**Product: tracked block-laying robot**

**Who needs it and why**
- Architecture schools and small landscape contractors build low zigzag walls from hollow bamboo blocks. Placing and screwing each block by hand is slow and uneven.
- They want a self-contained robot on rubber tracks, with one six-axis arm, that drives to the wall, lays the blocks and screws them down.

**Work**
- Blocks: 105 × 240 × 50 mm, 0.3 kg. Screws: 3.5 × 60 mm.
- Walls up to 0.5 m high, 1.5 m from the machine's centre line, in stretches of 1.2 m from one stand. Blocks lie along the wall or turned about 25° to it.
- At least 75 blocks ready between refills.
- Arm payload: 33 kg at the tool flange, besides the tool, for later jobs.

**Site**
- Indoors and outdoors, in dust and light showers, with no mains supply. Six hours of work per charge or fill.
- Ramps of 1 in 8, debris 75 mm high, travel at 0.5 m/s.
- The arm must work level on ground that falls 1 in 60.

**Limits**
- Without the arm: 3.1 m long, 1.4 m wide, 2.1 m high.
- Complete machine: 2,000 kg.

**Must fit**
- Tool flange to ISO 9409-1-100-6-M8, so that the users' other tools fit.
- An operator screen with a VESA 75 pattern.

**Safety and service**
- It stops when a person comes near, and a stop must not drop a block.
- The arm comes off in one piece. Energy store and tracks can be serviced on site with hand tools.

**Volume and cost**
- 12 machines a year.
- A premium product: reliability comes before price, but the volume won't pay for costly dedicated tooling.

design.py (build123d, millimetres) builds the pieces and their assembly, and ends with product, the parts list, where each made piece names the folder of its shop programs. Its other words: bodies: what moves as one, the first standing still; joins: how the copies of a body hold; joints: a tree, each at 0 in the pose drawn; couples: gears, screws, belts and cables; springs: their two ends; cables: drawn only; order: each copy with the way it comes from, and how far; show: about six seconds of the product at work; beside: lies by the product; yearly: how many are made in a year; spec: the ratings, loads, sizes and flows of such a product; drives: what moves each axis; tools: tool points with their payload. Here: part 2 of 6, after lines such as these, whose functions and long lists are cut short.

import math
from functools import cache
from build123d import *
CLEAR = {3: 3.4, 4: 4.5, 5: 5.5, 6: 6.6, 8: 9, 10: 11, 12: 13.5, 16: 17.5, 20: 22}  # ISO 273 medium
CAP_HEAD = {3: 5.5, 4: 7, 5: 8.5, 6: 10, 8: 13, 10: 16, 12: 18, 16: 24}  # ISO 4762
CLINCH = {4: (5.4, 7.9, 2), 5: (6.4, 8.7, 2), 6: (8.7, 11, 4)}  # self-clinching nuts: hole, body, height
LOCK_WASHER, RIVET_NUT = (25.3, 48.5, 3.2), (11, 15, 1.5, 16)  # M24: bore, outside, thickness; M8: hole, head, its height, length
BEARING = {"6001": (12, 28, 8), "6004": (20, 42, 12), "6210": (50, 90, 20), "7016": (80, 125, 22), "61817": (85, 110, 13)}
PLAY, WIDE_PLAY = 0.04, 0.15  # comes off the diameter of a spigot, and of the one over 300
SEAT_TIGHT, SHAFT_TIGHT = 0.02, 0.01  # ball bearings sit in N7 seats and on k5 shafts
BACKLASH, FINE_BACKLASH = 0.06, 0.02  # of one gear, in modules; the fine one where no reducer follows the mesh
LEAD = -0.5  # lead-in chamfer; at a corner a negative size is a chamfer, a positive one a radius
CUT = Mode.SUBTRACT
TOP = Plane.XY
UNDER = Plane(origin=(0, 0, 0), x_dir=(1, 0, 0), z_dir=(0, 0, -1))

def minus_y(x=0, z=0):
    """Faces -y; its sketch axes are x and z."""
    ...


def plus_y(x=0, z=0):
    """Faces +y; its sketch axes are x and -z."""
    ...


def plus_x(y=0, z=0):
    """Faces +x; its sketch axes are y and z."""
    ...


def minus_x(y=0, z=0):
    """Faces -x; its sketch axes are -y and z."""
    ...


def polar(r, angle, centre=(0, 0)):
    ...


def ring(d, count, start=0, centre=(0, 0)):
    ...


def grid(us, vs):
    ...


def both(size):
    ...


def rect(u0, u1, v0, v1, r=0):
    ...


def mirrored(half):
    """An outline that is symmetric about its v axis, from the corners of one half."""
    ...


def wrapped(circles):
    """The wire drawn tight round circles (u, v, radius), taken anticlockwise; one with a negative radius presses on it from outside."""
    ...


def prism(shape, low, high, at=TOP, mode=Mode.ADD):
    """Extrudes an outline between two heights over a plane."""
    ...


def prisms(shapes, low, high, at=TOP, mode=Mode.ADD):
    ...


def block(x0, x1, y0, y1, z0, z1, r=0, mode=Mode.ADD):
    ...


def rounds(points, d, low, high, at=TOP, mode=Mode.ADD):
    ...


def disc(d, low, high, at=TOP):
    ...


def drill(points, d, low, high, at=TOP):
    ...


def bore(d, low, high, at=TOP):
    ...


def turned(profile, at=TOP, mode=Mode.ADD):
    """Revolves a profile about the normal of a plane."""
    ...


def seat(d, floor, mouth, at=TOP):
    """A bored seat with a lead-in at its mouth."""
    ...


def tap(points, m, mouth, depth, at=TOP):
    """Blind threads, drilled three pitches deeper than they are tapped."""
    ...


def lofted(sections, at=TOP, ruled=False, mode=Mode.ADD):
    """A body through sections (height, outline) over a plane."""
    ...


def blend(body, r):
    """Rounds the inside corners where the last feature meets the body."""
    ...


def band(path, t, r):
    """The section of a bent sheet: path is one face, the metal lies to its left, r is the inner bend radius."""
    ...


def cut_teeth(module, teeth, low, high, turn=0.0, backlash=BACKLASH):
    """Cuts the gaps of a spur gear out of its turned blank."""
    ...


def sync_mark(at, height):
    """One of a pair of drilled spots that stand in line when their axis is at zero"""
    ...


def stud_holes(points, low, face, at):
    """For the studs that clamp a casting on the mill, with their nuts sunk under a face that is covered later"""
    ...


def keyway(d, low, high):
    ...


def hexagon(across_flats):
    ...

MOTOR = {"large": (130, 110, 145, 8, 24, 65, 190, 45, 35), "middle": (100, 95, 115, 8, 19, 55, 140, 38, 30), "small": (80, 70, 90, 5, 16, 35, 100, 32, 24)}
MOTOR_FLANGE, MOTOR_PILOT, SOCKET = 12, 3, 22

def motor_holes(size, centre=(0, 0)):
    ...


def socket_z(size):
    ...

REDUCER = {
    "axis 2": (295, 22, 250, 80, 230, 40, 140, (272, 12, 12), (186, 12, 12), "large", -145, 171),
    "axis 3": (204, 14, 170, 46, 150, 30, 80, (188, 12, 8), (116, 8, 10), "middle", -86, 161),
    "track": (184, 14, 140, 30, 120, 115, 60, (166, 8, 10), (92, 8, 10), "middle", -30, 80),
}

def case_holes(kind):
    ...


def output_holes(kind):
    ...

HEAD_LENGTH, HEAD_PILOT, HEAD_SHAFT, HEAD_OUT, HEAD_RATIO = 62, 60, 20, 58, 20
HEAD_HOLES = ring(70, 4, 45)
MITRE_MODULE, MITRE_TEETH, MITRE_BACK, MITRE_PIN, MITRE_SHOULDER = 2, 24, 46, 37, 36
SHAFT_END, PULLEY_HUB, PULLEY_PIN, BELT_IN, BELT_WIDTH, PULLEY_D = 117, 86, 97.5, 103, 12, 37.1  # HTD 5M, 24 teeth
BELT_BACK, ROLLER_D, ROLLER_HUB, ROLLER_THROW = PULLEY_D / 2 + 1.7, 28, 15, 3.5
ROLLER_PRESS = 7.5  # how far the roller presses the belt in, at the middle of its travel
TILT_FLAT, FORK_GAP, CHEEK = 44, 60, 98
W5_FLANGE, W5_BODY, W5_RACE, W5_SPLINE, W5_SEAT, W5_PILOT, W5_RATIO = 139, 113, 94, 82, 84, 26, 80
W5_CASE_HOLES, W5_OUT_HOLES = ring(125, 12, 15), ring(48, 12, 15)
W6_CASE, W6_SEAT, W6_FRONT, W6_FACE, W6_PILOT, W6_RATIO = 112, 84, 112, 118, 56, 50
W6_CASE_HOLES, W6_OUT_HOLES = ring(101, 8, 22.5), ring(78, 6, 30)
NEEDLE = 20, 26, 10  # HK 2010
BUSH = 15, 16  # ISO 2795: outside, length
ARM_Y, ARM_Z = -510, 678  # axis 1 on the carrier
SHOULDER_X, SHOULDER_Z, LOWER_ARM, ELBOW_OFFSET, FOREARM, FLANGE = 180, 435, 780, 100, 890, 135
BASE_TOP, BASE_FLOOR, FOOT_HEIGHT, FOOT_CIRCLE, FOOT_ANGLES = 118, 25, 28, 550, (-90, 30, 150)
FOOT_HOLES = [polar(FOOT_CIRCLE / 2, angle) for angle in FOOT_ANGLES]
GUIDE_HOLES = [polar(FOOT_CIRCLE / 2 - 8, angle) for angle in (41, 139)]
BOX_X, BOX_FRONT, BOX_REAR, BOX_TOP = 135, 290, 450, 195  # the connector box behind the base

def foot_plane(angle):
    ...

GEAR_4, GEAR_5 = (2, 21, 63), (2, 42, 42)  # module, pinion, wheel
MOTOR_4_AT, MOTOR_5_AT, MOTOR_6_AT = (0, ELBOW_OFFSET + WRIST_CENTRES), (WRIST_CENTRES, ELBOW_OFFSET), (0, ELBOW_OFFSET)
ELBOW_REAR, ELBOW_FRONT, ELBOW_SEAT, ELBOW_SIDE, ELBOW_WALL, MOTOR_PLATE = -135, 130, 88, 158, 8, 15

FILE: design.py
CASE_REAR, CASE_FLANGE, CASE_NOSE = ELBOW_FRONT + MOTOR_PLATE, 16, 334
# Along x: y from, y to, z from, z to, corner radius
ELBOW_ROWS = [(ELBOW_REAR, -66, 130, -30, 230, 52), (-80, -83, 149, -102, 245, 56), (0, -87, 153, -122, 249, 56), (70, -86, 151.5, -100, 247.5, 56), (ELBOW_FRONT, -83, 146, -8, 242, 52)]
ELBOW_SCREWS = [(-53, 18), (50, 10), (120, 26), (128, 172), (78, 220), (-58, 206)]
ELBOW_DOWELS = [(0, 6), (104, 198)]
REAR_SCREWS, SIDE_SCREWS, VALVE_SCREWS = grid((-38, 102), (-2, 202)), ring(153, 4, 45), grid([0], (150, 200))
SIDE_BOSS, SIDE_WINDOW = 170, 136  # motor 3 comes out through this window
FRONT_STUDS, SIDE_STUDS = [(-22, 38), (84, 38), (62, 180), (86, 164)], ring(148, 4)
FRONT_WINDOW = [(-45, 52, 8), (130, 52, 8), (130, 148, 8), (46, 148, 8), (46, 229, 8), (-45, 229, 8)]
REAR_WINDOW = rect(-44, 108, 8, 192, 30)
FEED_RIBS = [(72, 124, 170, 10, 36), (92, -99, -52, 8, 32)]  # from the front flange to the two side bosses, which they feed in casting: x from, y from, y to, z from, z to


def elbow_outline(row, inset=0):
    _, y0, y1, z0, z1, r = row
    return rect(y0 + inset, y1 - inset, z0 + inset, z1 - inset, r - inset)


@cache
def elbow_outside():
    with BuildPart() as outside:
        lofted([(row[0], elbow_outline(row)) for row in ELBOW_ROWS], plus_x())
        turned([(0, 40), (222, 40), (214, ELBOW_SEAT), (0, ELBOW_SEAT)], minus_y())
        turned([(0, 110), (SIDE_BOSS + 6, 110), (SIDE_BOSS, ELBOW_SIDE), (0, ELBOW_SIDE)], plus_y())
        blend(outside, 3)
        prism(wrapped([(0, 100, 18), (0, 204, 16)]), 60, ELBOW_SEAT, minus_y())
    return outside.part


@cache
def elbow_inside():
    with BuildPart() as inside:
        lofted([(row[0], elbow_outline(row, ELBOW_WALL + 2 * (row is not ELBOW_ROWS[2]))) for row in ELBOW_ROWS], plus_x())
        block(ELBOW_REAR - 1, ELBOW_REAR + 16, -99, 199, -199, 299, mode=CUT)
        block(ELBOW_FRONT - 12, ELBOW_FRONT + 1, -99, 199, -199, 299, mode=CUT)
        drill(ELBOW_SCREWS + ELBOW_DOWELS, 20, ELBOW_FRONT - 27, ELBOW_FRONT, plus_x())
        bore(208, 64, 99, minus_y())
        bore(SIDE_BOSS - 4, 138, 170, plus_y())
        for x, *across in FEED_RIBS:
            block(x, ELBOW_FRONT, *across, r=6, mode=CUT)
        prism(FRONT_WINDOW, ELBOW_FRONT - 30, ELBOW_FRONT, plus_x())
        prism(REAR_WINDOW, ELBOW_REAR, ELBOW_REAR + 22, plus_x())
        disc(163, 50, ELBOW_SEAT, minus_y())
        disc(SIDE_WINDOW, 120, ELBOW_SIDE, plus_y())
    return inside.part


@cache
def make_elbow_housing():
    with BuildPart() as housing:
        add(elbow_outside())
        add(elbow_inside(), mode=CUT)
        seat(REDUCER["axis 3"][2], 60, ELBOW_SEAT, minus_y())
        tap(case_holes("axis 3"), 8, ELBOW_SEAT, 16, minus_y())
        drill(VALVE_SCREWS, 6, 62, ELBOW_SEAT, minus_y())
        tap(SIDE_SCREWS, 5, ELBOW_SIDE, 11, plus_y())
        tap(ELBOW_SCREWS, 8, ELBOW_FRONT, 19, plus_x())
        drill(ELBOW_DOWELS, 6, ELBOW_FRONT - 14, ELBOW_FRONT, plus_x())
        tap([(-y, z) for y, z in REAR_SCREWS], 5, -ELBOW_REAR, 10, minus_x())
        sync_mark(minus_x(4 - ELBOW_SEAT, 0), 107.5)
        stud_holes(FRONT_STUDS, ELBOW_FRONT - 14, ELBOW_FRONT, plus_x())
        stud_holes(SIDE_STUDS, ELBOW_SIDE - 24, ELBOW_SIDE, plus_y())
    return housing.part


ELBOW_ENTRY = (-10, 96)  # where the harness enters the rear cover


@cache
def make_elbow_cover():
    """Drawn in the elbow's y and z; it bulges toward -z."""
    row = ELBOW_ROWS[0]
    with BuildPart() as cover:
        lofted([(-28, elbow_outline(row, 24)), (-16, elbow_outline(row, 7)), (0, elbow_outline(row, 1))])
        lofted([(-24, rect(-32, 96, 20, 180, 26)), (0, REAR_WINDOW)], mode=CUT)
        drill(REAR_SCREWS, CLEAR[5], -30, 0)
        drill(REAR_SCREWS, 10.5, -30, -8)
        drill([ELBOW_ENTRY], 40, -30, 0)
    return cover.part


CAP_EXIT = -socket_z("middle") - REDUCER["axis 3"][10] - ELBOW_SEAT - ELBOW_SIDE


@cache
def make_motor_3_cap():
    with BuildPart() as cap:
        turned([(112, 0), (SIDE_BOSS - 2, 0), (SIDE_BOSS - 2, 6, 2), (119, 6), (116, 90, 14), (0, 90), (0, 86.5), (109, 86.5, 11)])
        drill(SIDE_SCREWS, CLEAR[5], 0, 6)
        bore(SOCKET + 6, 40, 62, minus_x(0, CAP_EXIT))  # passes the cable's plug
    return cap.part


def gear_room(grow):
    return wrapped([(*MOTOR_6_AT, 69 + grow), (*MOTOR_5_AT, 47 + grow), (*MOTOR_4_AT, 40 + grow)])


CASE_RING, CASE_CORD, CASE_GROOVE = 7.5, 2.4, (3, 1.8)  # the O-ring round the gears' oil bath: how far out it lies, its cord, its groove's width and depth


@cache
def make_case_ring():
    path = gear_room(CASE_RING)
    with BuildPart() as ring_seal:
        sweep(Plane(origin=path.position_at(0), z_dir=path.tangent_at(0)) * Face(Wire.make_circle(CASE_CORD / 2)), path)
    return ring_seal.part


@cache
def make_motor_plate():
    """Carries the three wrist motors on its underside."""
    with BuildPart() as plate:
        prism(elbow_outline(ELBOW_ROWS[-1]), 0, MOTOR_PLATE)
        for centre, pilot in ((MOTOR_4_AT, HEAD_PILOT), (MOTOR_5_AT, MOTOR["small"][1]), (MOTOR_6_AT, MOTOR["small"][1])):
            seat(pilot, -MOTOR_PLATE, 0, UNDER.shift_origin(centre))
        drill(motor_holes("small", MOTOR_5_AT) + motor_holes("small", MOTOR_6_AT), 5, 0, MOTOR_PLATE)
        drill([(u + MOTOR_4_AT[0], v + MOTOR_4_AT[1]) for u, v in HEAD_HOLES], CLEAR[6], 0, MOTOR_PLATE)
        drill(ELBOW_SCREWS, CLEAR[8], 0, MOTOR_PLATE)
        drill(ELBOW_DOWELS, 6, 0, MOTOR_PLATE)
        width, depth = CASE_GROOVE
        extrude(Pos(0, 0, MOTOR_PLATE) * Face(gear_room(CASE_RING + width / 2), [gear_room(CASE_RING - width / 2)]), depth, dir=(0, 0, -1), mode=CUT)
    return plate.part


AXIS_4 = plus_x(0, ELBOW_OFFSET)
REAR_BEARING, FRONT_BEARING, GEAR_ROOM_END, NOSE_SEAL = 226, 300, 223, (100, 130, 10)
CASE_SEAT, TUBE_SEAT, MITRE_SEAT = (BEARING[size][1] - SEAT_TIGHT for size in ("7016", "6004", "6001"))
SPIGOT, JOURNAL, TUBE_JOURNAL = (BEARING[size][0] + SHAFT_TIGHT for size in ("7016", "61817", "6004"))
OIL_PLUGS_4 = [(TOP.shift_origin((190, 0, 0)), MOTOR_4_AT[1] + 51), (UNDER.shift_origin((190, 0, 0)), 81.5 - ELBOW_OFFSET)]  # to fill and drain the oil bath


@cache
def gear_case_outside():
    with BuildPart() as outside:
        lofted([(CASE_REAR + 8, gear_room(11)), (215, gear_room(8)), (229, gear_room(4)), (237, gear_room(-8))], plus_x(), ruled=True)
        turned([(0, CASE_REAR + 8), (163, CASE_REAR + 8), (159, 262), (153, 266), (150, CASE_NOSE, 3), (0, CASE_NOSE)], AXIS_4)
        blend(outside, 6)
        lofted([(CASE_REAR, elbow_outline(ELBOW_ROWS[-1])), (CASE_REAR + CASE_FLANGE, elbow_outline(ELBOW_ROWS[-1], 1))], plus_x(), ruled=True)
    return outside.part


@cache
def gear_case_inside():
    with BuildPart() as inside:
        lofted([(CASE_REAR, gear_room(2.5)), (GEAR_ROOM_END, gear_room(0))], plus_x(), ruled=True)
        disc(114, CASE_REAR, CASE_NOSE, AXIS_4)
    return inside.part


@cache
def make_gear_case():
    with BuildPart() as case:
        add(gear_case_outside())
        add(gear_case_inside(), mode=CUT)
        seat(CASE_SEAT, -REAR_BEARING - BEARING["7016"][2], -GEAR_ROOM_END, minus_x(0, ELBOW_OFFSET))
        seat(CASE_SEAT, FRONT_BEARING, CASE_NOSE - NOSE_SEAL[2], AXIS_4)
        seat(NOSE_SEAL[1], CASE_NOSE - NOSE_SEAL[2], CASE_NOSE, AXIS_4)
        seat(NEEDLE[1], -GEAR_ROOM_END - NEEDLE[2], -GEAR_ROOM_END, minus_x(*MOTOR_4_AT))  # carries the far end of the axis 4 pinion
        drill(ELBOW_SCREWS, CLEAR[8], CASE_REAR, CASE_REAR + CASE_FLANGE, plus_x())
        drill(ELBOW_SCREWS, 15, CASE_REAR + CASE_FLANGE - 2, CASE_REAR + CASE_FLANGE, plus_x())
        drill(ELBOW_DOWELS, 6, CASE_REAR, CASE_REAR + CASE_FLANGE, plus_x())
        for at, height in OIL_PLUGS_4:
            bore(10, height - 16, height + 2, at)
        sync_mark(TOP.shift_origin((CASE_NOSE - 8, 0, 0)), ELBOW_OFFSET + 75)
    return case.part


# Gears of the wrist drives; heights are along the forearm from axis 3
GEAR_5_REAR, TUBE_PIN, SPIGOT_END, GEAR_4_HOLES = 184, 208, 222, ring(62, 6)
# The oil bath is shut toward the forearm by a lip seal on each coaxial shaft (shaft, outside, width): one in the forearm on the drive tube, one in the axis 5 gear on the drive shaft.
# An O-ring and two solid pins shut the gear's seat on the tube
TUBE_SEAL, SHAFT_SEAL, HUB_RING, HUB_RING_AT = (22, 38, 7), (12, 24, 7), (17, 1.5), 198
TUBE_REAR, TUBE_SEAL_AT = GEAR_5_REAR + SHAFT_SEAL[2] + 1, SPIGOT_END + BEARING["6004"][2] + 2
WHEEL_4 = [(44, 200, LEAD), (130, 200), (130, 220), (92, 220), (92, REAR_BEARING, LEAD), (SPIGOT + PLAY, REAR_BEARING, LEAD), (SPIGOT + PLAY, SPIGOT_END), (44, SPIGOT_END, LEAD)]
PINION_4 = [(HEAD_SHAFT, 154, LEAD), (36, 154, LEAD), (36, 199), (46, 199), (46, 221), (HEAD_SHAFT, 221, LEAD)]
WHEEL_5 = [(20, TUBE_REAR - 1), (SHAFT_SEAL[1], TUBE_REAR - 1), (SHAFT_SEAL[1], GEAR_5_REAR, LEAD), (88, GEAR_5_REAR), (88, 197), (32, 197), (32, 216), (26, 216), (26, SPIGOT_END, LEAD), (20, SPIGOT_END, LEAD)]
PINION_5 = [(16, 136, LEAD), (34, 136, LEAD), (34, GEAR_5_REAR - 1), (88, GEAR_5_REAR - 1), (88, 198), (16, 198, LEAD)]  # a little wider than its wheel
PINION_4_SCREW, PINION_5_SCREW = 170, 156


@cache
def make_axis_4_gear():
    """Its rim preloads the forearm's bearings; the shim that sets this is left out"""
    with BuildPart() as gear:
        turned(WHEEL_4)
        cut_teeth(GEAR_4[0], GEAR_4[2], 200, 220, 0.25, FINE_BACKLASH)
        drill(GEAR_4_HOLES, CLEAR[8], 200, SPIGOT_END)
        drill(GEAR_4_HOLES, 14, 200, 209)
    return gear.part


@cache
def make_axis_4_pinion():
    with BuildPart() as pinion:
        turned(PINION_4)
        cut_teeth(GEAR_4[0], GEAR_4[1], 199, 221, 0.75, FINE_BACKLASH)
        keyway(HEAD_SHAFT, 154, 221)
        bore(6, 0, 18, minus_y(0, PINION_4_SCREW))
    return pinion.part


@cache
def make_axis_5_gear():
    with BuildPart() as gear:
        turned(WHEEL_5)
        cut_teeth(GEAR_5[0], GEAR_5[2], GEAR_5_REAR, 197)
        bore(4, *both(16), plus_x(0, TUBE_PIN))
    return gear.part


@cache
def make_axis_5_pinion():
    with BuildPart() as pinion:
        turned(PINION_5)
        cut_teeth(GEAR_5[0], GEAR_5[1], GEAR_5_REAR - 1, 198, 0.5)
        keyway(16, 136, 198)
        bore(6, 0, 17, minus_y(0, PINION_5_SCREW))
    return pinion.part


# ---------------------------------------------------------------- Forearm and wrist

WRIST_FACE, FOREARM_END, FOREARM_FLANGE, WRIST_PILOT = 656, 664, 16, 70
APEX_5, APEX_6 = 715, 770  # where the mitre gears of axes 5 and 6 leave the forearm's axis
WRIST_SCREWS = ring(120, 8, 22.5)
SEAL_LAND = FRONT_BEARING + BEARING["7016"][2]
SLEEVE_BORE, SLEEVE_TIGHT = 92, 0.06  # the nose seal runs on a steel sleeve, which is pressed on the forearm
SEAL_SLEEVE = rect(SLEEVE_BORE, NOSE_SEAL[0], SEAL_LAND + 1, CASE_NOSE + 2, LEAD)
FOREARM_SKIN = [(152, CASE_NOSE + 2), (152, 348, 6), (112, 392, 60), (100, 440, 300), (91, 590, 200), (100, WRIST_FACE - FOREARM_FLANGE - 5)]
FOREARM_CORE = [(34, 620), (70, 600, 20), (80, 420, 100), (96, 372, 12), (56, 322), (54, 262), (34, 250)]
FOREARM_PROFILE = [(TUBE_SEAT, SPIGOT_END, LEAD), (SPIGOT, SPIGOT_END, LEAD), (SPIGOT, SEAL_LAND), (SLEEVE_BORE + SLEEVE_TIGHT, SEAL_LAND, LEAD), (SLEEVE_BORE + SLEEVE_TIGHT, CASE_NOSE + 2), *FOREARM_SKIN,
                   (100, WRIST_FACE - FOREARM_FLANGE), (140, WRIST_FACE - FOREARM_FLANGE), (140, WRIST_FACE, LEAD), (WRIST_PILOT - PLAY, WRIST_FACE), (WRIST_PILOT - PLAY, FOREARM_END, LEAD),
                   (TUBE_SEAT, FOREARM_END, LEAD), (TUBE_SEAT, FOREARM_END - 12), (34, FOREARM_END - 12), *FOREARM_CORE,
                   (34, TUBE_SEAL_AT + TUBE_SEAL[2]), (TUBE_SEAL[1], TUBE_SEAL_AT + TUBE_SEAL[2]), (TUBE_SEAL[1], SPIGOT_END + 12, LEAD), (TUBE_SEAT, SPIGOT_END + 12)]


@cache
def make_forearm():
    with BuildPart() as forearm:
        turned(FOREARM_PROFILE)
        drill(WRIST_SCREWS, CLEAR[8], WRIST_FACE - FOREARM_FLANGE, WRIST_FACE)
        tap(GEAR_4_HOLES, 8, -SPIGOT_END, 18, UNDER)
        sync_mark(plus_y(0, CASE_NOSE + 7), 76)
    return forearm.part


@cache
def make_seal_sleeve():
    """Hardened and plunge-ground for the nose seal's lip; it goes on with sealant"""
    with BuildPart() as sleeve:
        turned(SEAL_SLEEVE)
    return sleeve.part


TUBE_FRONT, INNER_REAR, INNER_FRONT, BUSH_DEPTH = APEX_5 - 26, 166, APEX_6 - 21, 70
TUBE_D, TUBE_BORE, TUBE_SHOULDERS = TUBE_SEAL[0], 14, (SPIGOT_END + BEARING["6004"][2], FOREARM_END - BEARING["6004"][2] - 1)
TUBE_PROFILE = [(TUBE_BORE, TUBE_REAR, -1), (TUBE_JOURNAL, TUBE_REAR, LEAD), (TUBE_JOURNAL, TUBE_SHOULDERS[0]), (TUBE_D, TUBE_SHOULDERS[0]), (TUBE_D, TUBE_SHOULDERS[1], LEAD), (TUBE_JOURNAL, TUBE_SHOULDERS[1]),
                (TUBE_JOURNAL, TUBE_FRONT, LEAD), (TUBE_BORE, TUBE_FRONT)]
TUBE_LAND = TUBE_D - 0.1, TUBE_SHOULDERS[0], TUBE_SEAL_AT + TUBE_SEAL[2] + 3  # hardened and plunge-ground for the seal's lip: diameter, from, to
HUB_GROOVE = 17.6, HUB_RING_AT - 1, HUB_RING_AT + 1
TUBE_SPACER = rect(20.2, 26, FOREARM_END, APEX_5 - MITRE_BACK)
SHAFT_PROFILE = [(0, INNER_REAR), (12, INNER_REAR, -1), (12, INNER_FRONT, -1), (0, INNER_FRONT)]


@cache
def make_drive_tube():
    """Drives axis 5; its pins are short and leave the bore free for the inner shaft, which runs in two bushes."""
    with BuildPart() as tube:
        turned(TUBE_PROFILE)
        for d, *span in (TUBE_LAND, HUB_GROOVE):
            turned(rect(d, TUBE_D, *span), mode=CUT)
        bore(BUSH[0] - 0.5, TUBE_FRONT - BUSH_DEPTH - 0.5, TUBE_FRONT)
        seat(BUSH[0], TUBE_FRONT - BUSH_DEPTH, TUBE_FRONT)
        drill(grid([0], (TUBE_PIN, APEX_5 - MITRE_PIN)), 4, *both(11), plus_x())
    return tube.part


@cache
def make_tube_spacer():
    """Takes the mitre gear's thrust to the front bearing"""
    with BuildPart() as spacer:
        turned(TUBE_SPACER)
    return spacer.part


@cache
def make_drive_shaft():
    """Drives axis 6 through the tube."""
    with BuildPart() as shaft:
        turned(SHAFT_PROFILE)
        bore(4, *both(6), plus_x(0, APEX_6 - MITRE_PIN))
    return shaft.part


CARTRIDGE_D, CARTRIDGE_SEAT, CARTRIDGE_HOLES = 56, 88, ring(66, 4, 45)
SUPPORT_IN, WRIST_BOSS, STAND_OFF = 63, 96, 30  # the support bearing's inner face, the face under the conduit's guide, and the guide's stand-off
SUPPORT_SEAT, SUPPORT_FLOAT = BEARING["61817"][1] + 0.02, 1  # G6: the outer ring floats, and reducer 5 alone locates the axis
GREASE_PLUG, GREASE_PLUG_Z = (APEX_5, 38), 85  # one above and one below the mitre gears
COVER_SCREWS = [(742, -46), (742, 46), (870, -73), (870, 73), (942, -55), (942, 55)]
WRIST_STUDS = [(802, -57), (802, 57), (840, -63), (840, 63)]
ROLLER_AT = 815, BELT_BACK + ROLLER_D / 2 - ROLLER_PRESS
ROLLER_SCREW = [(ROLLER_AT[0] - ROLLER_THROW, ROLLER_AT[1])]
THROAT = [(APEX_6 + 44, 0, 34), (APEX_6 - 26, 100), (FOREARM + 100, 100), (FOREARM + 100, -100), (APEX_6 - 26, -100)]


def wrist_outline(rear, half, corner):
    nose = half - 2
    return [(rear, -half, corner), (FOREARM + nose + 1, -half + 2, nose - 1), (FOREARM + nose + 1, half - 2, nose - 1), (rear, half, corner)]


@cache
def wrist_outside():
    rows = [(-CHEEK, 668, 84, 50), (-60, 661, 87, 44), (0, 658, 90, 40), (60, 661, 87, 44), (CHEEK, 668, 84, 50)]
    with BuildPart() as outside:
        lofted([(y, wrist_outline(*row)) for y, *row in rows], minus_y())
        turned([(0, WRIST_FACE), (142, WRIST_FACE), (160, 690), (0, 690)], plus_x())
        blend(outside, 3)
        turned([(0, 70), (30, 70), (24, WRIST_BOSS), (0, WRIST_BOSS)], UNDER.shift_origin((APEX_5, 0, 0)))
        blend(outside, 3)
    return outside.part


@cache
def wrist_inside():
    """The fork's throat, and the room of the mitre gears"""
    with BuildPart() as inside:
        prism([(680, -64, 14), (753, -68, 12), (808, 0, 31), (753, 68, 12), (680, 64, 14)], *both(78), minus_y())
        for side in (plus_y(APEX_5), minus_y(APEX_6)):
            bore(80, 52, 80, side)
        prism(THROAT, *both(FORK_GAP), minus_y())
        disc(58, WRIST_FACE, 690, plus_x())
    return inside.part


@cache
def make_wrist_housing():
    with BuildPart() as housing:
        add(wrist_outside())
        add(wrist_inside(), mode=CUT)
        seat(WRIST_PILOT, -FOREARM_END - 2, -WRIST_FACE, minus_x())
        tap(WRIST_SCREWS, 8, -WRIST_FACE, 16, minus_x())
        for side in (plus_y(APEX_5), minus_y(APEX_6)):
            seat(CARTRIDGE_D, 50, CARTRIDGE_SEAT, side)
            bore(78, CARTRIDGE_SEAT, CHEEK, side)
            tap(CARTRIDGE_HOLES, 4, CARTRIDGE_SEAT, 10, side)
        seat(W5_BODY, FORK_GAP, W5_SEAT, plus_y(FOREARM))
        bore(W5_FLANGE, W5_SEAT, CHEEK, plus_y(FOREARM))
        tap(W5_CASE_HOLES, 5, W5_SEAT, 12, plus_y(FOREARM))
        seat(SUPPORT_SEAT, SUPPORT_IN - SUPPORT_FLOAT, CHEEK, minus_y(FOREARM))
        bore(104, FORK_GAP, SUPPORT_IN, minus_y(FOREARM))
        for side in (plus_y(), minus_y()):
            tap(COVER_SCREWS, 4, CHEEK, 10, side)
            tap(ROLLER_SCREW, 6, CHEEK, 13, side)
            stud_holes(WRIST_STUDS, 0, CHEEK, side)
        tap([(APEX_5, 0)], 6, WRIST_BOSS, 12, UNDER)
        drill([GREASE_PLUG], 10, *both(WRIST_BOSS))
    return housing.part


@cache
def make_stand_off():
    with BuildPart() as post:
        prism(hexagon(17), 0, STAND_OFF)
        disc(6, -10, 0)
        bore(6, STAND_OFF - 12, STAND_OFF)
    return post.part


WRIST_COVER, COVER_BOSS, COVER_POCKET, COVER_SEAT = 24, (790, 12), 8, 8


def cover_outline(inset):
    return wrapped([(724, 0, 52 - inset), (FOREARM, 0, 81 - inset)])


@cache
def make_wrist_cover():
    with BuildPart() as cover:
        lofted([(0, cover_outline(0)), (14, cover_outline(3)), (WRIST_COVER, cover_outline(14))])
        prism(wrapped([(720, 0, 36), (FOREARM, 0, 50)]), 0, WRIST_COVER - 3, mode=CUT)
        prism(wrapped([(APEX_5, 0, 40), (FOREARM, 0, 68)]), 0, 2, mode=CUT)
        drill(ROLLER_SCREW, ROLLER_D + 12, 0, WRIST_COVER - 4)
        drill(COVER_SCREWS, CLEAR[4], 0, WRIST_COVER)
        drill(COVER_SCREWS[:2], COVER_POCKET, COVER_SEAT, WRIST_COVER)
        # The pockets of the four screws round axis 5 run out through the rim
        notches = [wrapped([(*at, COVER_POCKET / 2), (*polar(90, math.degrees(math.atan2(at[1], at[0] - FOREARM)), (FOREARM, 0)), COVER_POCKET / 2)]) for at in COVER_SCREWS[2:]]
        prisms(notches, COVER_SEAT, WRIST_COVER, mode=CUT)
        prism(rect(COVER_BOSS[0] - 22, COVER_BOSS[0] + 22, COVER_BOSS[1] - 17, COVER_BOSS[1] + 17, 8), WRIST_COVER, WRIST_COVER + 4)
        drill([COVER_BOSS], 22, WRIST_COVER, WRIST_COVER + 4)
    return cover.part


BEARING_NEAR, BEARING_FAR = MITRE_SHOULDER, PULLEY_HUB - BEARING["6001"][2]
TRUNNION_PILOT, TRUNNION_FACE, TRUNNION_HOLES = 60, 80, [polar(36, angle) for angle in (25, 155, 205, 335)]


def shaft_seats(end):
    """The bore for a mitre shaft's two bearings, from the outer end."""
    return [(MITRE_SEAT, end, LEAD), (MITRE_SEAT, BEARING_FAR), (24, BEARING_FAR), (24, BEARING_NEAR + 8), (MITRE_SEAT, BEARING_NEAR + 8), (MITRE_SEAT, BEARING_NEAR, LEAD)]


CARTRIDGE = [(CARTRIDGE_D - PLAY, BEARING_NEAR, -1), (CARTRIDGE_D - PLAY, CARTRIDGE_SEAT), (77, CARTRIDGE_SEAT), (77, CARTRIDGE_SEAT + 6, LEAD), *shaft_seats(CARTRIDGE_SEAT + 6)]
TRUNNION = [(TRUNNION_PILOT - PLAY, BEARING_NEAR, -1), (TRUNNION_PILOT - PLAY, TILT_FLAT), (JOURNAL, TILT_FLAT, -1), (JOURNAL, SUPPORT_IN + 13), (92, SUPPORT_IN + 13), (92, TRUNNION_FACE, LEAD), (42, TRUNNION_FACE), (42, PULLEY_HUB, LEAD), *shaft_seats(PULLEY_HUB)]
TILT_PROFILE = [(0, -46), (W6_CASE, -46, -12), (W6_CASE, W6_SEAT, LEAD), (W6_PILOT, W6_SEAT, LEAD), (W6_PILOT, 0), (0, 0)]
FLANGE_PROFILE = [(40, W6_FACE, LEAD), (125, W6_FACE, -1), (125, FLANGE, -1), (63, FLANGE, LEAD), (63, FLANGE - 7), (40, FLANGE - 7)]  # ISO 9409-1-100-6-M8
FLANGE_HOLES, FLANGE_DOWEL = ring(100, 6), [polar(50, 30)]


@cache
def make_cartridge():
    with BuildPart() as cartridge:
        turned(CARTRIDGE)
        drill(CARTRIDGE_HOLES, CLEAR[4], CARTRIDGE_SEAT, CARTRIDGE_SEAT + 6)
    return cartridge.part


@cache
def make_trunnion():
    with BuildPart() as trunnion:
        turned(TRUNNION)
        drill(TRUNNION_HOLES, CLEAR[5], TILT_FLAT, TRUNNION_FACE)
    return trunnion.part


TILT_FLAT_END, TILT_FLOOR = 50, 32


@cache
def make_tilt_housing():
    """z is axis 6 and y is axis 5."""
    with BuildPart() as housing:
        turned(TILT_PROFILE)
        for side in (plus_y(), minus_y()):
            prism(rect(*both(60), *sorted((-60 * side.y_dir.Z, TILT_FLAT_END * side.y_dir.Z))), TILT_FLAT, 60, side, CUT)
        seat(TRUNNION_PILOT, -TILT_FLOOR, TILT_FLAT, minus_y())
        seat(W5_PILOT, TILT_FLOOR, TILT_FLAT, plus_y())
        drill([(v, u) for u, v in W5_OUT_HOLES], CLEAR[6], TILT_FLOOR, TILT_FLAT, plus_y())
        tap([(v, u) for u, v in TRUNNION_HOLES], 5, TILT_FLAT, 11, minus_y())
        tap(W6_CASE_HOLES, 4, W6_SEAT, 9)
        bore(10, TILT_PROFILE[0][1], -TRUNNION_PILOT / 2 + 2)  # grease plug
    return housing.part


@cache
def make_tool_flange():
    with BuildPart() as flange:
        turned(FLANGE_PROFILE)
        drill(FLANGE_HOLES, 8, W6_FACE, FLANGE)
        drill(FLANGE_DOWEL, 8, W6_FACE, FLANGE)
        drill(W6_OUT_HOLES, CLEAR[6], W6_FACE, FLANGE)
        drill(W6_OUT_HOLES, 11, FLANGE - 7, FLANGE)
    return flange.part


# ---------------------------------------------------------------- Hull and deck frame

DECK, SKIN, HALF_LENGTH = 680, 2, 1110
HULL_X, HULL_T, HULL_BOTTOM, HULL_TOP, FLOOR_T = 300, 10, 90, 638, 6
CORNER_X, FLARE, SHELL_T, SHELL_BEND = 535, 7, 3, 3
END_WALL_Y, BEAM, BEAM_YS = 975, 40, (-980, -20, 225, 305, 630, 980)
# End walls and beams reach the inside of the flared end shells
END_WALL_HALF, BEAM_HALF = (CORNER_X + (HALF_LENGTH - y) * math.tan(math.radians(FLARE)) - (SKIN + SHELL_T) / math.cos(math.radians(FLARE)) for y in (END_WALL_Y + HULL_T, BEAM_YS[-1] + BEAM / 2))
BEAM_SCREWS, PLINTH_BOLT = (200, 315, 430), 260
OUTRIGGER_Y, RAIL_X, RAIL_Z, RAIL_HALF, RAIL_SCREWS = -600, 560, HULL_TOP - BEAM / 2, 700, (-600, -200, 200, 600)
PLATE_HALF, PLATE_FRONT, PLATE_REAR, PLATE_T = 310, -840, -240, 30
TRACK_X, WHEEL_D, WHEEL_Z, END_WHEEL_Y, END_WHEEL_Z = 435, 190, 135, 709, 235
WHEEL_YS = [245 * k for k in range(-2, 3)]
JACK_X, JACK_Y, JACK_HOLES, JACK_STROKE = 480, 1030, grid(both(38), (300, 540)), 180
BAY_Y, BATTERY_PITCH, BATTERY_HOLES, BATTERY_POLE = 102, 165, grid(both(231), both(70)), 170  # the bay between arm and cabinets is the batteries' way in
BATTERY_YS, BATTERY_RAIL = [BAY_Y + k * BATTERY_PITCH for k in (-1, 0, 1)], (51, 110, 6)
FLOOR_TOP, BELLY, BELLY_T = HULL_BOTTOM + FLOOR_T, [(560, HULL_BOTTOM), (800, 130), (END_WALL_Y, 230)], 4
AXLE_STUB, AXLE_HOLE, AXLE_COLLAR, AXLE_FLATS = 24, 24.5, 78, 70
IDLER_FLANGE, IDLER_BOLT, IDLER_SINK, IDLER_SLOT, IDLER_CLAMP_T = 152, 44, 13, 20, 20
LUG_Y = IDLER_FLANGE / 2 + 2 * IDLER_SLOT + 20 - END_WHEEL_Y
IDLER_HOLES = grid(both(IDLER_BOLT), both(IDLER_BOLT))
TRACK_BEAM_T, BEAM_WALL, HULL_EARTH = 20, 5, (0, 525)
LEVEL_AT, LEVEL_HOLES = (-90, 480), grid(both(30), [0])  # the inclinometer on the floor
HULL_GLAND, WALL_GLAND, GLAND_HOLE, DECK_GLAND_SCREWS = (-670, 560), (265, 395), 32, grid(both(130), [0])  # cable ways through the sides (y, z) and the end walls (x, z)

def axle_holes(slot, t):
    """The idler's slots give 20 mm to tension the belt and 40 to take it off."""
    drill([(y, WHEEL_Z) for y in WHEEL_YS], AXLE_HOLE, 0, t)
    ends = -END_WHEEL_Y - IDLER_BOLT - IDLER_SLOT, -END_WHEEL_Y + IDLER_BOLT + 2 * IDLER_SLOT
    prisms([wrapped([(y, END_WHEEL_Z + v, slot / 2) for y in ends]) for v in both(IDLER_BOLT)], 0, t, mode=CUT)


@cache
def make_hull_side():
    """Drawn in the carrier's y and z. It reaches up to the deck, with notches for the cross beams and the arm plate."""
    with BuildPart() as side:
        prism(mirrored([*BELLY, (END_WALL_Y, ARM_Z)]), 0, HULL_T)
        prisms([rect(y - BEAM / 2 - 0.5, y + BEAM / 2 + 0.5, HULL_TOP, ARM_Z) for y in BEAM_YS] + [rect(PLATE_FRONT - 1, PLATE_REAR + 1, ARM_Z - PLATE_T, ARM_Z)], 0, HULL_T, mode=CUT)
        axle_holes(CLEAR[12], HULL_T)
        drill([(END_WHEEL_Y, END_WHEEL_Z)], REDUCER["track"][2] + 0.5, 0, HULL_T)
        drill([(END_WHEEL_Y + u, END_WHEEL_Z + v) for u, v in case_holes("track")], 10, 0, HULL_T)
        drill([HULL_GLAND], GLAND_HOLE, 0, HULL_T)
    return side.part


@cache
def make_track_beam():
    """Backs the hull's side along the overhung axles, and takes their moments. Its axle holes are drilled, so that each nut's washers lie on steel all over."""
    with BuildPart() as beam:
        prism([(-560, FLOOR_TOP), (560, FLOOR_TOP), (560, 200, 20), (-500, 200, 40), (-580, 320, 30), (-850, 320, 20), (-850, 170, 10), (-800, 140, 20)], 0, TRACK_BEAM_T)
        axle_holes(TRACK_BEAM_T + 5, TRACK_BEAM_T)
    return beam.part


def battery_screws(y):
    """The middle module takes four screws, an outer one the two that a key reaches through the bay."""
    return [(x, v) for x, v in BATTERY_HOLES if v * (y - BAY_Y) <= 0]


@cache
def make_hull_floor():
    with BuildPart() as floor:
        block(*both(HULL_X - HULL_T), *both(BELLY[0][0]), 0, FLOOR_T)
        drill([(x, y + v) for y in BATTERY_YS for x, v in battery_screws(y)] + [(x + LEVEL_AT[0], y + LEVEL_AT[1]) for x, y in LEVEL_HOLES] + [HULL_EARTH], 6, 0, FLOOR_T)
    return floor.part


@cache
def make_belly_plate():
    """Closes the hull from the floor to an end wall."""
    with BuildPart() as plate:
        start, knee, end = (Vector(*corner) for corner in BELLY)
        prism(band([start + (knee - start).normalized(), knee, end], BELLY_T, BELLY_T), *both(HULL_X - HULL_T), plus_x())
    return plate.part


@cache
def make_battery_rail():
    """Guides the side of an outer battery module and lies over its flange, or stops its end."""
    width, length, thick = BATTERY_RAIL
    with BuildPart() as rail:
        prism([(0, -length / 2), (width, -length / 2, -8), (width, length / 2, -8), (0, length / 2)], 0, thick)
    return rail.part


@cache
def make_bulkhead():
    """Rib under each end of the arm plate."""
    with BuildPart() as rib:
        block(*both(HULL_X - HULL_T), 420, ARM_Z - PLATE_T, 0, HULL_T)
        block(*both(110), 470, 590, 0, HULL_T, r=40, mode=CUT)
    return rib.part


@cache
def make_end_wall():
    with BuildPart() as wall:
        prism(mirrored([(HULL_X, 230), (END_WALL_HALF, 260), (END_WALL_HALF, HULL_TOP)]), 0, HULL_T)
        drill(grid(both(WALL_GLAND[0]), WALL_GLAND[1:]), GLAND_HOLE, 0, HULL_T)
        drill([(x + u, z) for x in both(JACK_X) for u, z in JACK_HOLES], CLEAR[10], 0, HULL_T)
    return wall.part


@cache
def make_arm_plate():
    with BuildPart() as plate:
        block(*both(PLATE_HALF), PLATE_FRONT - ARM_Y, PLATE_REAR - ARM_Y, -PLATE_T, 0)
        prism(wrapped([(0, 0, 70), (0, 200, 40)]), -PLATE_T, 0, mode=CUT)  # the arm's harness lies in this opening
        drill(FOOT_HOLES + GUIDE_HOLES, 16, -PLATE_T, 0)
        drill([(FEEDER_SPOTS[-1][0], FEEDER_SPOTS[-1][1] - ARM_Y)], 12, -PLATE_T, 0)  # clears a screw of the feeder
    return plate.part


def box_tube(width, height, wall, start, end):
    """A length of hollow section along x."""
    prism(rect(*both(width / 2), *both(height / 2), 1.5 * wall), start, end, plus_x())
    prism(rect(*both(width / 2 - wall), *both(height / 2 - wall), wall / 2), start, end, plus_x(), CUT)


@cache
def make_cross_beam():
    with BuildPart() as beam:
        box_tube(BEAM, BEAM, BEAM_WALL, *both(BEAM_HALF))
        drill([(x, 0) for size in BEAM_SCREWS for x in both(size)] + DECK_GLAND_SCREWS, 5, 0, BEAM / 2)
        drill(grid(both(PLINTH_BOLT), [0]), RIVET_NUT[0], 0, BEAM / 2)
    return beam.part


@cache
def make_outrigger():
    with BuildPart() as beam:
        box_tube(BEAM, BEAM, BEAM_WALL, PLATE_HALF, RAIL_X - 5)
        drill([(BEAM_SCREWS[-1] + 80, 0)], 5, 0, BEAM / 2)
    return beam.part


@cache
def make_side_rail():
    with BuildPart() as rail:
        box_tube(60, BEAM, BEAM_WALL, *both(RAIL_HALF))
        drill(grid((*RAIL_SCREWS, 0), [0]), 5, 0, 30, minus_y())
    return rail.part


@cache
def make_tension_lug():
    with BuildPart() as lug:
        block(0, 28, *both(25), 0, 20)
        drill([(15, 0)], 12, 0, 20)
    return lug.part


# ---------------------------------------------------------------- Running gear

WHEEL_HALF, WHEEL_RECESS, WHEEL_SEAT = 105, 83, 57  # from the track's middle
WHEEL_BORE, AXLE_D, WHEEL_CORE, WHEEL_WAIST = BEARING["6210"][1] - SEAT_TIGHT, BEARING["6210"][0] + SHAFT_TIGHT, 75, 104
WHEEL_PROFILE = [(WHEEL_CORE, -WHEEL_SEAT), (WHEEL_BORE, -WHEEL_SEAT), (WHEEL_BORE, -WHEEL_RECESS, LEAD), (150, -WHEEL_RECESS), (156, -WHEEL_HALF), (WHEEL_D, -WHEEL_HALF, -3), (WHEEL_D, -30), (WHEEL_WAIST, -30),
                 (WHEEL_WAIST, 30), (WHEEL_D, 30), (WHEEL_D, WHEEL_HALF, -3), (156, WHEEL_HALF), (150, WHEEL_RECESS), (WHEEL_BORE, WHEEL_RECESS, LEAD), (WHEEL_BORE, WHEEL_SEAT), (WHEEL_CORE, WHEEL_SEAT)]
HULL_FACE, COLLAR_FACE, BEARING_OUT = HULL_X - TRACK_X, -WHEEL_HALF - 3, WHEEL_SEAT + BEARING["6210"][2]
BEAM_FACE, AXLE_NECK, WHEEL_THREAD, AXLE_PITCH, KEY_WAY = HULL_FACE - HULL_T - TRACK_BEAM_T, 60, 45, 1.5, 16
SPINDLE = [(AXLE_NECK, COLLAR_FACE, 4), (AXLE_NECK, -BEARING_OUT), (AXLE_D, -BEARING_OUT, 1), (AXLE_D, BEARING_OUT - 1.5, LEAD), (WHEEL_THREAD, BEARING_OUT - 1.5), (WHEEL_THREAD, BEARING_OUT + 16, -1.5), (0, BEARING_OUT + 16)]
AXLE_PROFILE = [(0, BEAM_FACE - 27), (AXLE_STUB, BEAM_FACE - 27, -1.5), (AXLE_STUB, HULL_FACE), (AXLE_COLLAR, HULL_FACE, LEAD), (AXLE_COLLAR, COLLAR_FACE, -2), *SPINDLE]
# The reliefs of both threads: diameter, from, to
WHEEL_RELIEF, STUB_RELIEF = (WHEEL_THREAD - 2.3, BEARING_OUT - 1.5, BEARING_OUT + 1.5), (AXLE_STUB - 2.3, BEAM_FACE + 2, BEAM_FACE + 5)
CAP_PROFILE = [(82, BEARING_OUT + 0.5, LEAD), (WHEEL_BORE + 0.06, BEARING_OUT + 0.5, LEAD), (WHEEL_BORE + 0.06, WHEEL_RECESS), (98, WHEEL_RECESS), (98, 100, -6), (0, 100), (0, 96), (82, 96)]


@cache
def make_road_wheel():
    with BuildPart() as wheel:
        turned(WHEEL_PROFILE)
    return wheel.part


@cache
def make_idler_wheel():
    """At every quarter turn a long key reaches the axle's four clamp screws through it, so the belt is tensioned and changed from outside"""
    with BuildPart() as wheel:
        turned(WHEEL_PROFILE)
        drill(IDLER_HOLES, KEY_WAY, *both(WHEEL_RECESS))
    return wheel.part


@cache
def make_axle():
    """Its nut draws the collar to the hull with 150 kN; the joint stays shut to 1.6 kN m, and half the machine on one wheel gives 1.2."""
    with BuildPart() as axle:
        turned(AXLE_PROFILE)
        for thread, (d, *span) in ((WHEEL_THREAD, WHEEL_RELIEF), (AXLE_STUB, STUB_RELIEF)):
            turned(rect(d, thread, *span), mode=CUT)
        prisms([rect(side * AXLE_FLATS / 2, side * AXLE_COLLAR, *both(30)) for side in both(1)], HULL_FACE, COLLAR_FACE, mode=CUT)
    return axle.part


IDLER_PROFILE = [(0, HULL_FACE), (IDLER_FLANGE, HULL_FACE, LEAD), (IDLER_FLANGE, COLLAR_FACE, -2), *SPINDLE]


@cache
def make_idler_axle():
    """The belt's peak pull of 22 kN bends it with 140 MPa, and loads each bearing to half its static rating.
    Four M12 screws clamp its flange to the hull with 220 kN; the joint stays shut to 4.2 kN m, and that pull gives 3."""
    with BuildPart() as axle:
        turned(IDLER_PROFILE)
        turned(rect(WHEEL_RELIEF[0], WHEEL_THREAD, *WHEEL_RELIEF[1:]), mode=CUT)
        drill(IDLER_HOLES, CLEAR[12], HULL_FACE, COLLAR_FACE)
        drill(IDLER_HOLES, CAP_HEAD[12] + 2, COLLAR_FACE - IDLER_SINK, COLLAR_FACE)
    return axle.part


@cache
def make_idler_clamp():
    """The nut of all four clamp screws: it slides with the idler inside the hull, covers the slots, and needs no spanner."""
    with BuildPart() as clamp:
        block(*both(120), *both(64), 0, IDLER_CLAMP_T, r=15)
        drill(IDLER_HOLES, 12, 0, IDLER_CLAMP_T)
    return clamp.part


BEARING_SPACER = rect(52, AXLE_NECK, *both(WHEEL_SEAT))


@cache
def make_bearing_spacer():
    """Takes the nut's force from one inner ring to the other."""
    with BuildPart() as spacer:
        turned(BEARING_SPACER)
    return spacer.part


@cache
def make_wheel_nut():
    """A slotted round nut with a nylon ring."""
    with BuildPart() as nut:
        turned([(WHEEL_THREAD, 0), (AXLE_NECK, 0), (65, 1.5), (65, 10, -1), (57, 10), (57, 13), (WHEEL_THREAD, 13)])
        prisms([[polar(r, angle + turn) for r, turn in ((30, -6), (34, -5), (34, 5), (30, 6))] for angle in range(0, 360, 90)], 0, 10, mode=CUT)
    return nut.part


@cache
def make_hub_cap():
    with BuildPart() as cap:
        turned(CAP_PROFILE)
    return cap.part


BELT_PITCH, BELT_LINKS, BELT_HALF, BELT_BAND, BELT_LUG, CORD = 72, 49, 125, 24, 16, 8  # rubber track 250 x 72 x 49
SPROCKET_TEETH, SPROCKET_T, SPROCKET_ROOT, SPROCKET_TIP, DRUM_WEB, INSERT = 9, 20, 97, 114, 10, 28
DRUM_PROFILE = [(40, 0), (130, 0), (130, 20), (WHEEL_D, 20, -1), (WHEEL_D, 95, -3), (156, 95), (150, 34), (40, 34, LEAD)]
DRUM_PILOT = REDUCER["track"][6]
INNER_DRUM = [(40, 6), (DRUM_PILOT, 6), (DRUM_PILOT, 0, LEAD), (124, 0), (124, -26), (152, -26), (156, -85), (WHEEL_D, -85, -3), (WHEEL_D, -10, -1), (140, -10), (140, DRUM_WEB), (DRUM_PILOT, DRUM_WEB),
              (DRUM_PILOT, DRUM_WEB + 5, LEAD), (40, DRUM_WEB + 5)]


@cache
def make_sprocket():
    """The belt's inserts sit on the flats between its teeth."""
    flank = (SPROCKET_ROOT, 11, 2), (107, 8, 0), (SPROCKET_TIP, 3.5, 3)
    tooth = [(r, -turn, corner) for r, turn, corner in flank] + list(flank[::-1])
    with BuildPart() as sprocket:
        prism([(*polar(r, 360 * k / SPROCKET_TEETH + turn), corner) for k in range(SPROCKET_TEETH) for r, turn, corner in tooth], 0, SPROCKET_T)
        bore(DRUM_PILOT + 0.3, 0, SPROCKET_T)
        drill(output_holes("track"), CLEAR[10], 0, SPROCKET_T)
    return sprocket.part


@cache
def make_inner_drum():
    """Reaches back over the wheel drive, and carries the inner half of the belt."""
    with BuildPart() as drum:
        turned(INNER_DRUM)
        drill(output_holes("track"), CLEAR[10], 0, DRUM_WEB)
    return drum.part


@cache
def make_sprocket_drum():
    with BuildPart() as drum:
        turned(DRUM_PROFILE)
        drill(output_holes("track"), CLEAR[10], 0, 34)
    return drum.part


def track_line(offset):
    corners = [(WHEEL_YS[0], WHEEL_Z), (WHEEL_YS[-1], WHEEL_Z), (END_WHEEL_Y, END_WHEEL_Z), (-END_WHEEL_Y, END_WHEEL_Z)]
    return wrapped([(y, z, WHEEL_D / 2 + offset) for y, z in corners])


def along_track(shape, count):
    """Copies of an outline (along, outward from the belt's inner face) at even steps of the cord line, from a gap of the sprocket on."""
    cord, shapes = track_line(CORD), []
    first = cord.param_at_point(polar(WHEEL_D / 2 + CORD, 180 / SPROCKET_TEETH, (END_WHEEL_Y, END_WHEEL_Z)))
    for k in range(count):
        place = (first + k / count) % 1
        point, way = cord.position_at(place), cord.tangent_at(place)
        out = way.cross(Vector(0, 0, 1))
        shapes.append([tuple(point + way * u + out * (v - CORD))[:2] for u, v, *_ in shape])
    return shapes


@cache
def make_track():
    """Drawn in the carrier's y and z: tread bars outside, two rows of guide horns inside, and between them steel inserts with open windows for the sprocket's teeth."""
    with BuildPart() as track:
        prism(track_line(BELT_BAND), *both(BELT_HALF))
        prisms(along_track([(-12, BELT_BAND - 3), (12, BELT_BAND - 3), (7, BELT_BAND + BELT_LUG + 2), (-7, BELT_BAND + BELT_LUG + 2)], 2 * BELT_LINKS), *both(BELT_HALF))
        prism(track_line(BELT_BAND + BELT_LUG), *both(BELT_HALF), mode=Mode.INTERSECT)
        prism(track_line(0), *both(BELT_HALF), mode=CUT)
        prism(track_line(BELT_BAND + BELT_LUG + 1), *both(SPROCKET_T / 2 + 4), mode=CUT)
        prisms(along_track(rect(*both(INSERT / 2), 1, BELT_BAND - 2), BELT_LINKS), *both(SPROCKET_T / 2 + 5))
        for low, high in ((-27, -16), (16, 27)):
            prisms(along_track([(-INSERT / 2, 4), (INSERT / 2, 4), (5, -21), (-5, -21)], BELT_LINKS), low, high)
    return track.part


JACK_FOOT = [(CLEAR[12], 14), (20, 14), (20, 0), (80, 0, -2), (80, 10), (50, 26), (50, 34, -1), (CLEAR[12], 34)]
JACK_FOOT_Z, JACK_MOTOR = 130, 58


@cache
def make_jack_case():
    """Its mounting pad faces +y"""
    pad = JACK_Y - END_WALL_Y - HULL_T
    with BuildPart() as case:
        block(*both(34), *both(34), 205, 560, r=8)
        block(*both(50), pad - 20, pad, 280, 560)
        turned([(0, 560), (JACK_MOTOR, 560), (JACK_MOTOR, 660, -4), (0, 660)])
        bore(45.1, 205, 540)
        drill(JACK_HOLES, 10, -pad, 19 - pad, minus_y())
        bore(49.1, 300, 540)
    return case.part


@cache
def make_jack_ram():
    with BuildPart() as ram:
        turned([(0, JACK_FOOT_Z + 34), (45, JACK_FOOT_Z + 34, -1), (45, 300 + JACK_STROKE), (49, 300 + JACK_STROKE), (49, 540), (0, 540)])
        bore(12, JACK_FOOT_Z + 34, JACK_FOOT_Z + 62)
    return ram.part


@cache
def make_jack_foot():
    with BuildPart() as foot:
        turned(JACK_FOOT)
    return foot.part


@cache
def make_battery():
    """One of three modules, with two lifting eyes and touch-safe plug terminals"""
    with BuildPart() as battery:
        block(*both(218), *both(82), 0, 300, r=8)
        block(*both(242), *both(82), 0, 5, r=4)
        rounds(grid(both(BATTERY_POLE), [0]), 36, 300, 334)
        rounds(grid(both(100), [312]), 46, *both(4), minus_y())
        drill(grid(both(100), [316]), 24, *both(4), minus_y())
        drill(BATTERY_HOLES, CLEAR[6], 0, 5)
    return battery.part


@cache
def make_inclinometer():
    """Tells the jacks and the arm how the deck lies"""
    with BuildPart() as sensor:
        block(*both(38), *both(20), 0, 4, r=6)
        block(*both(22), *both(20), 4, 26, r=3)
        drill(LEVEL_HOLES, CLEAR[6], 0, 4)
    return sensor.part


# ---------------------------------------------------------------- Body covers

SKIRT_X, SHOULDER_DROP, SKIRT_BOTTOM, SKIRT_TOP_Y, SKIRT_BOTTOM_Y, DECK_SEAM = RAIL_X + 32, 26, 365, 872, 722, 255
PANEL_Z, APRON_TOP = (405, 632), 375
PANEL_SCREWS = ([(x, z) for size in (140, 420) for x in both(size) for z in (425, 600)] + grid(both(320), [425]), [(60, 600), (195, 596), (238, 596), (195, 440), (305, 440)])  # on the front; along each flank
APRON_SCREWS = ([(x, 310) for size in (140, 330, 440) for x in both(size)] + [(x, 358) for size in (320, 420) for x in both(size)], [(60, 330), (230, 348)])
DOCK_X, DOCK_SCREWS, SCANNER_SCREWS, SCANNER_LEAD = 270, (280, 345), grid(both(62), [660]), [(0, 660)]
SCANNER_XS = ([0], both(450))  # one in the middle of the front; one at each rear corner
BAND_SCREWS = grid(both(285), [650])  # in the black band under the deck
END_STOP, KNOB_HOLE = (-400, 530), 22.5  # a stop button at the front left and the rear right corner


def flank(side):
    """The outer face of a front flank; u runs to the rear on the right and to the front on the left, v is up."""
    way = Vector(side * math.sin(math.radians(FLARE)), math.cos(math.radians(FLARE)), 0)
    return Plane(origin=(side * CORNER_X, -HALF_LENGTH, 0), x_dir=way * side, z_dir=Vector(side * way.Y, -side * way.X, 0))


def end_wrap(inset, t, r, front, side, front_holes, side_holes):
    """A sheet that wraps the carrier's front, inset from its outer face: outlines and holes (points, diameter) of its front and of each flank."""
    planes = [flank(s).offset(-inset) for s in (-1, 1)]
    corner = CORNER_X - inset * math.tan(math.radians(45 - FLARE / 2))
    tips = [tuple(plane.from_local_coords((s * 420, 0, 0)))[:2] for plane, s in zip(planes, (-1, 1))]
    prism(band([tips[0], (-corner, inset - HALF_LENGTH), (corner, inset - HALF_LENGTH), tips[1]], t, r), side[0][1], side[-1][1])
    if front:
        prism(front, HALF_LENGTH - 12, HALF_LENGTH + 1, minus_y(), CUT)
    for points, d in front_holes:
        drill(points, d, HALF_LENGTH - 12, HALF_LENGTH, minus_y())
    for s in (-1, 1):
        scrap = [(side[0][0], side[0][1] - 1), *side, (side[-1][0], side[-1][1] + 1), (440, side[-1][1] + 1), (440, side[0][1] - 1)]
        prism([(s * u, v) for u, v in scrap], -12, 1, flank(s), CUT)
        for points, d in side_holes:
            drill([(s * u, v) for u, v in points], d, -12, 0, flank(s))


def shell_nuts(scanners):
    return PANEL_SCREWS[0] + APRON_SCREWS[0] + BAND_SCREWS + [(x + u, z) for x in scanners for u, z in SCANNER_SCREWS]


def end_shell(scanners):
    """The black carcass that shows between the white panels."""
    holes = [(shell_nuts(scanners), CLINCH[5][0]), (grid(both(DOCK_X), DOCK_SCREWS), CLINCH[6][0]), ([(x + u, z) for x in scanners for u, z in SCANNER_LEAD], 16), ([END_STOP], KNOB_HOLE)]
    with BuildPart() as shell:
        end_wrap(SKIN, SHELL_T, SHELL_BEND, None, [(130, 250), (215, 318), (330, 335), (400, 385), (244, ARM_Z)], holes, [(PANEL_SCREWS[1] + APRON_SCREWS[1], CLINCH[5][0])])
    return shell.part


@cache
def make_end_shell():
    return end_shell(SCANNER_XS[0])


@cache
def make_rear_shell():
    return end_shell(SCANNER_XS[1])


@cache
def make_end_panel():
    with BuildPart() as panel:
        end_wrap(0, SKIN, SHELL_BEND + SHELL_T, None, [(352, PANEL_Z[0]), (352, PANEL_Z[0] + 18), (236, PANEL_Z[1])], [(PANEL_SCREWS[0], 6.6), ([END_STOP], KNOB_HOLE)], [(PANEL_SCREWS[1], 6.6)])
    return panel.part


@cache
def make_apron():
    arch = mirrored([(430, 204), (430, 205), (330, 243)])
    with BuildPart() as apron:
        end_wrap(0, SKIN, SHELL_BEND + SHELL_T, arch, [(150, 205), (226, 298), (305, 312), (352, APRON_TOP)], [(APRON_SCREWS[0], 6.6), (grid(both(DOCK_X), DOCK_SCREWS), 8)], [(APRON_SCREWS[1], 6.6)])
    return apron.part


def deck_screws(beams, xs):
    return grid(xs, [BEAM_YS[k] for k in beams])


FRONT_DECK_SCREWS = deck_screws([0], BEAM_SCREWS) + deck_screws([1], BEAM_SCREWS[1:]) + [(BEAM_SCREWS[-1] + 80, OUTRIGGER_Y)]
BAY_DECK_SCREWS, BAY_SEAM = deck_screws([2], BEAM_SCREWS), BEAM_YS[1] + 10
REAR_DECK_SCREWS = deck_screws((3, 4, 5), BEAM_SCREWS[2:])
FEEDER_BOX_AT, FEEDER_FEET, DECK_GLAND, DECK_WINDOW = (-372, -878), grid(both(100), (-72, 100)), (-345, HULL_GLAND[0]), (850, 940)
FEEDER_SPOTS = [(FEEDER_BOX_AT[0] + x, FEEDER_BOX_AT[1] + y) for x, y in FEEDER_FEET]
SHOULDER_X0 = SKIRT_X - SHOULDER_DROP


def deck_half(side, end, seam):
    """One quarter of the deck with its sloping shoulder, from the carrier's end to the seam."""
    way, edge = math.copysign(1, end), SHOULDER_X0 - 6
    low, high = sorted((way * SKIRT_TOP_Y, seam))
    path = [(side * SKIRT_X, DECK - SHOULDER_DROP), (side * SHOULDER_X0, DECK), (side * 2, DECK)]
    prism(band(path[::side], SKIN, SKIN), -high, -low, minus_y())
    prism([(side * 2, way * SKIRT_TOP_Y), (side * edge, way * SKIRT_TOP_Y), (side * (edge + 3), way * (SKIRT_TOP_Y + 8)), (side * CORNER_X, end, 6), (side * 2, end)], ARM_Z, DECK)


def front_deck(side, span=(-HALF_LENGTH, DECK_SEAM)):
    with BuildPart() as deck:
        deck_half(side, -HALF_LENGTH, DECK_SEAM - 1)
        bore(496, ARM_Z, DECK, Plane(origin=(0, ARM_Y, 0)))
        for angle in FOOT_ANGLES:
            prism([(170, -122), (314, -66, 40), (314, 66, 40), (170, 122)], ARM_Z, DECK, foot_plane(angle).shift_origin((0, ARM_Y, 0)), CUT)
        block(*both(BOX_X + 14), ARM_Y + 150, ARM_Y + BOX_REAR + 130, ARM_Z, DECK, r=10, mode=CUT)
        drill([(side * x, y) for x, y in FRONT_DECK_SCREWS + BAY_DECK_SCREWS], 6.6, ARM_Z, DECK)
        if side < 0:
            drill(FEEDER_SPOTS, CLINCH[5][0], ARM_Z, DECK)
            drill([DECK_GLAND], GLAND_HOLE, ARM_Z, DECK)
        block(*both(SKIRT_X + 1), *span, HULL_TOP, DECK + 1, mode=Mode.INTERSECT)
    return deck.part


def rear_deck(side):
    with BuildPart() as deck:
        deck_half(side, HALF_LENGTH, DECK_SEAM + 1)
        drill([(side * x, y) for x, y in REAR_DECK_SCREWS], 6.6, ARM_Z, DECK)
        drill(deck_screws((3, 5), [side * PLINTH_BOLT]), RIVET_NUT[1] + 3, ARM_Z, DECK)
        block(*sorted((side * 18, side * 275)), *DECK_WINDOW, ARM_Z, DECK, r=10, mode=CUT)
    return deck.part


@cache
def make_right_front_deck():
    return front_deck(1)


@cache
def make_left_front_deck():
    return front_deck(-1, (-HALF_LENGTH, BAY_SEAM - 1))


@cache
def make_bay_deck():
    """Comes off with the right front deck when a battery is changed, and leaves the feeder in place"""
    return front_deck(-1, (BAY_SEAM + 1, DECK_SEAM))


@cache
def make_right_rear_deck():
    return rear_deck(1)


@cache
def make_left_rear_deck():
    return rear_deck(-1)


STRIP_Z, STRIP_HALF = 432, 575


@cache
def make_skirt():
    """Drawn in the carrier's y and z."""
    with BuildPart() as skirt:
        prism(mirrored([(SKIRT_BOTTOM_Y, SKIRT_BOTTOM, 4), (SKIRT_TOP_Y, DECK - SHOULDER_DROP - 2, 2)]), 0, SKIN)
        drill(grid((*RAIL_SCREWS, 0), [RAIL_Z]), 6.6, 0, SKIN)
    return skirt.part


@cache
def make_skirt_lock():
    """The broad slotted head in the middle of each skirt, which holds it while its screws are put in."""
    with BuildPart() as lock:
        turned([(0, -8), (5, -8, LEAD), (5, 0), (28, 0), (28, 5, -1.5), (0, 5)])
        block(*both(1), *both(14), 3, 5, mode=CUT)
    return lock.part


STRIP_SECTION = [(-9, 0), (9, 0), (7, 5), (-7, 5)]


@cache
def make_rub_strip():
    with BuildPart() as strip:
        prism(STRIP_SECTION, *both(STRIP_HALF), plus_x())
    return strip.part
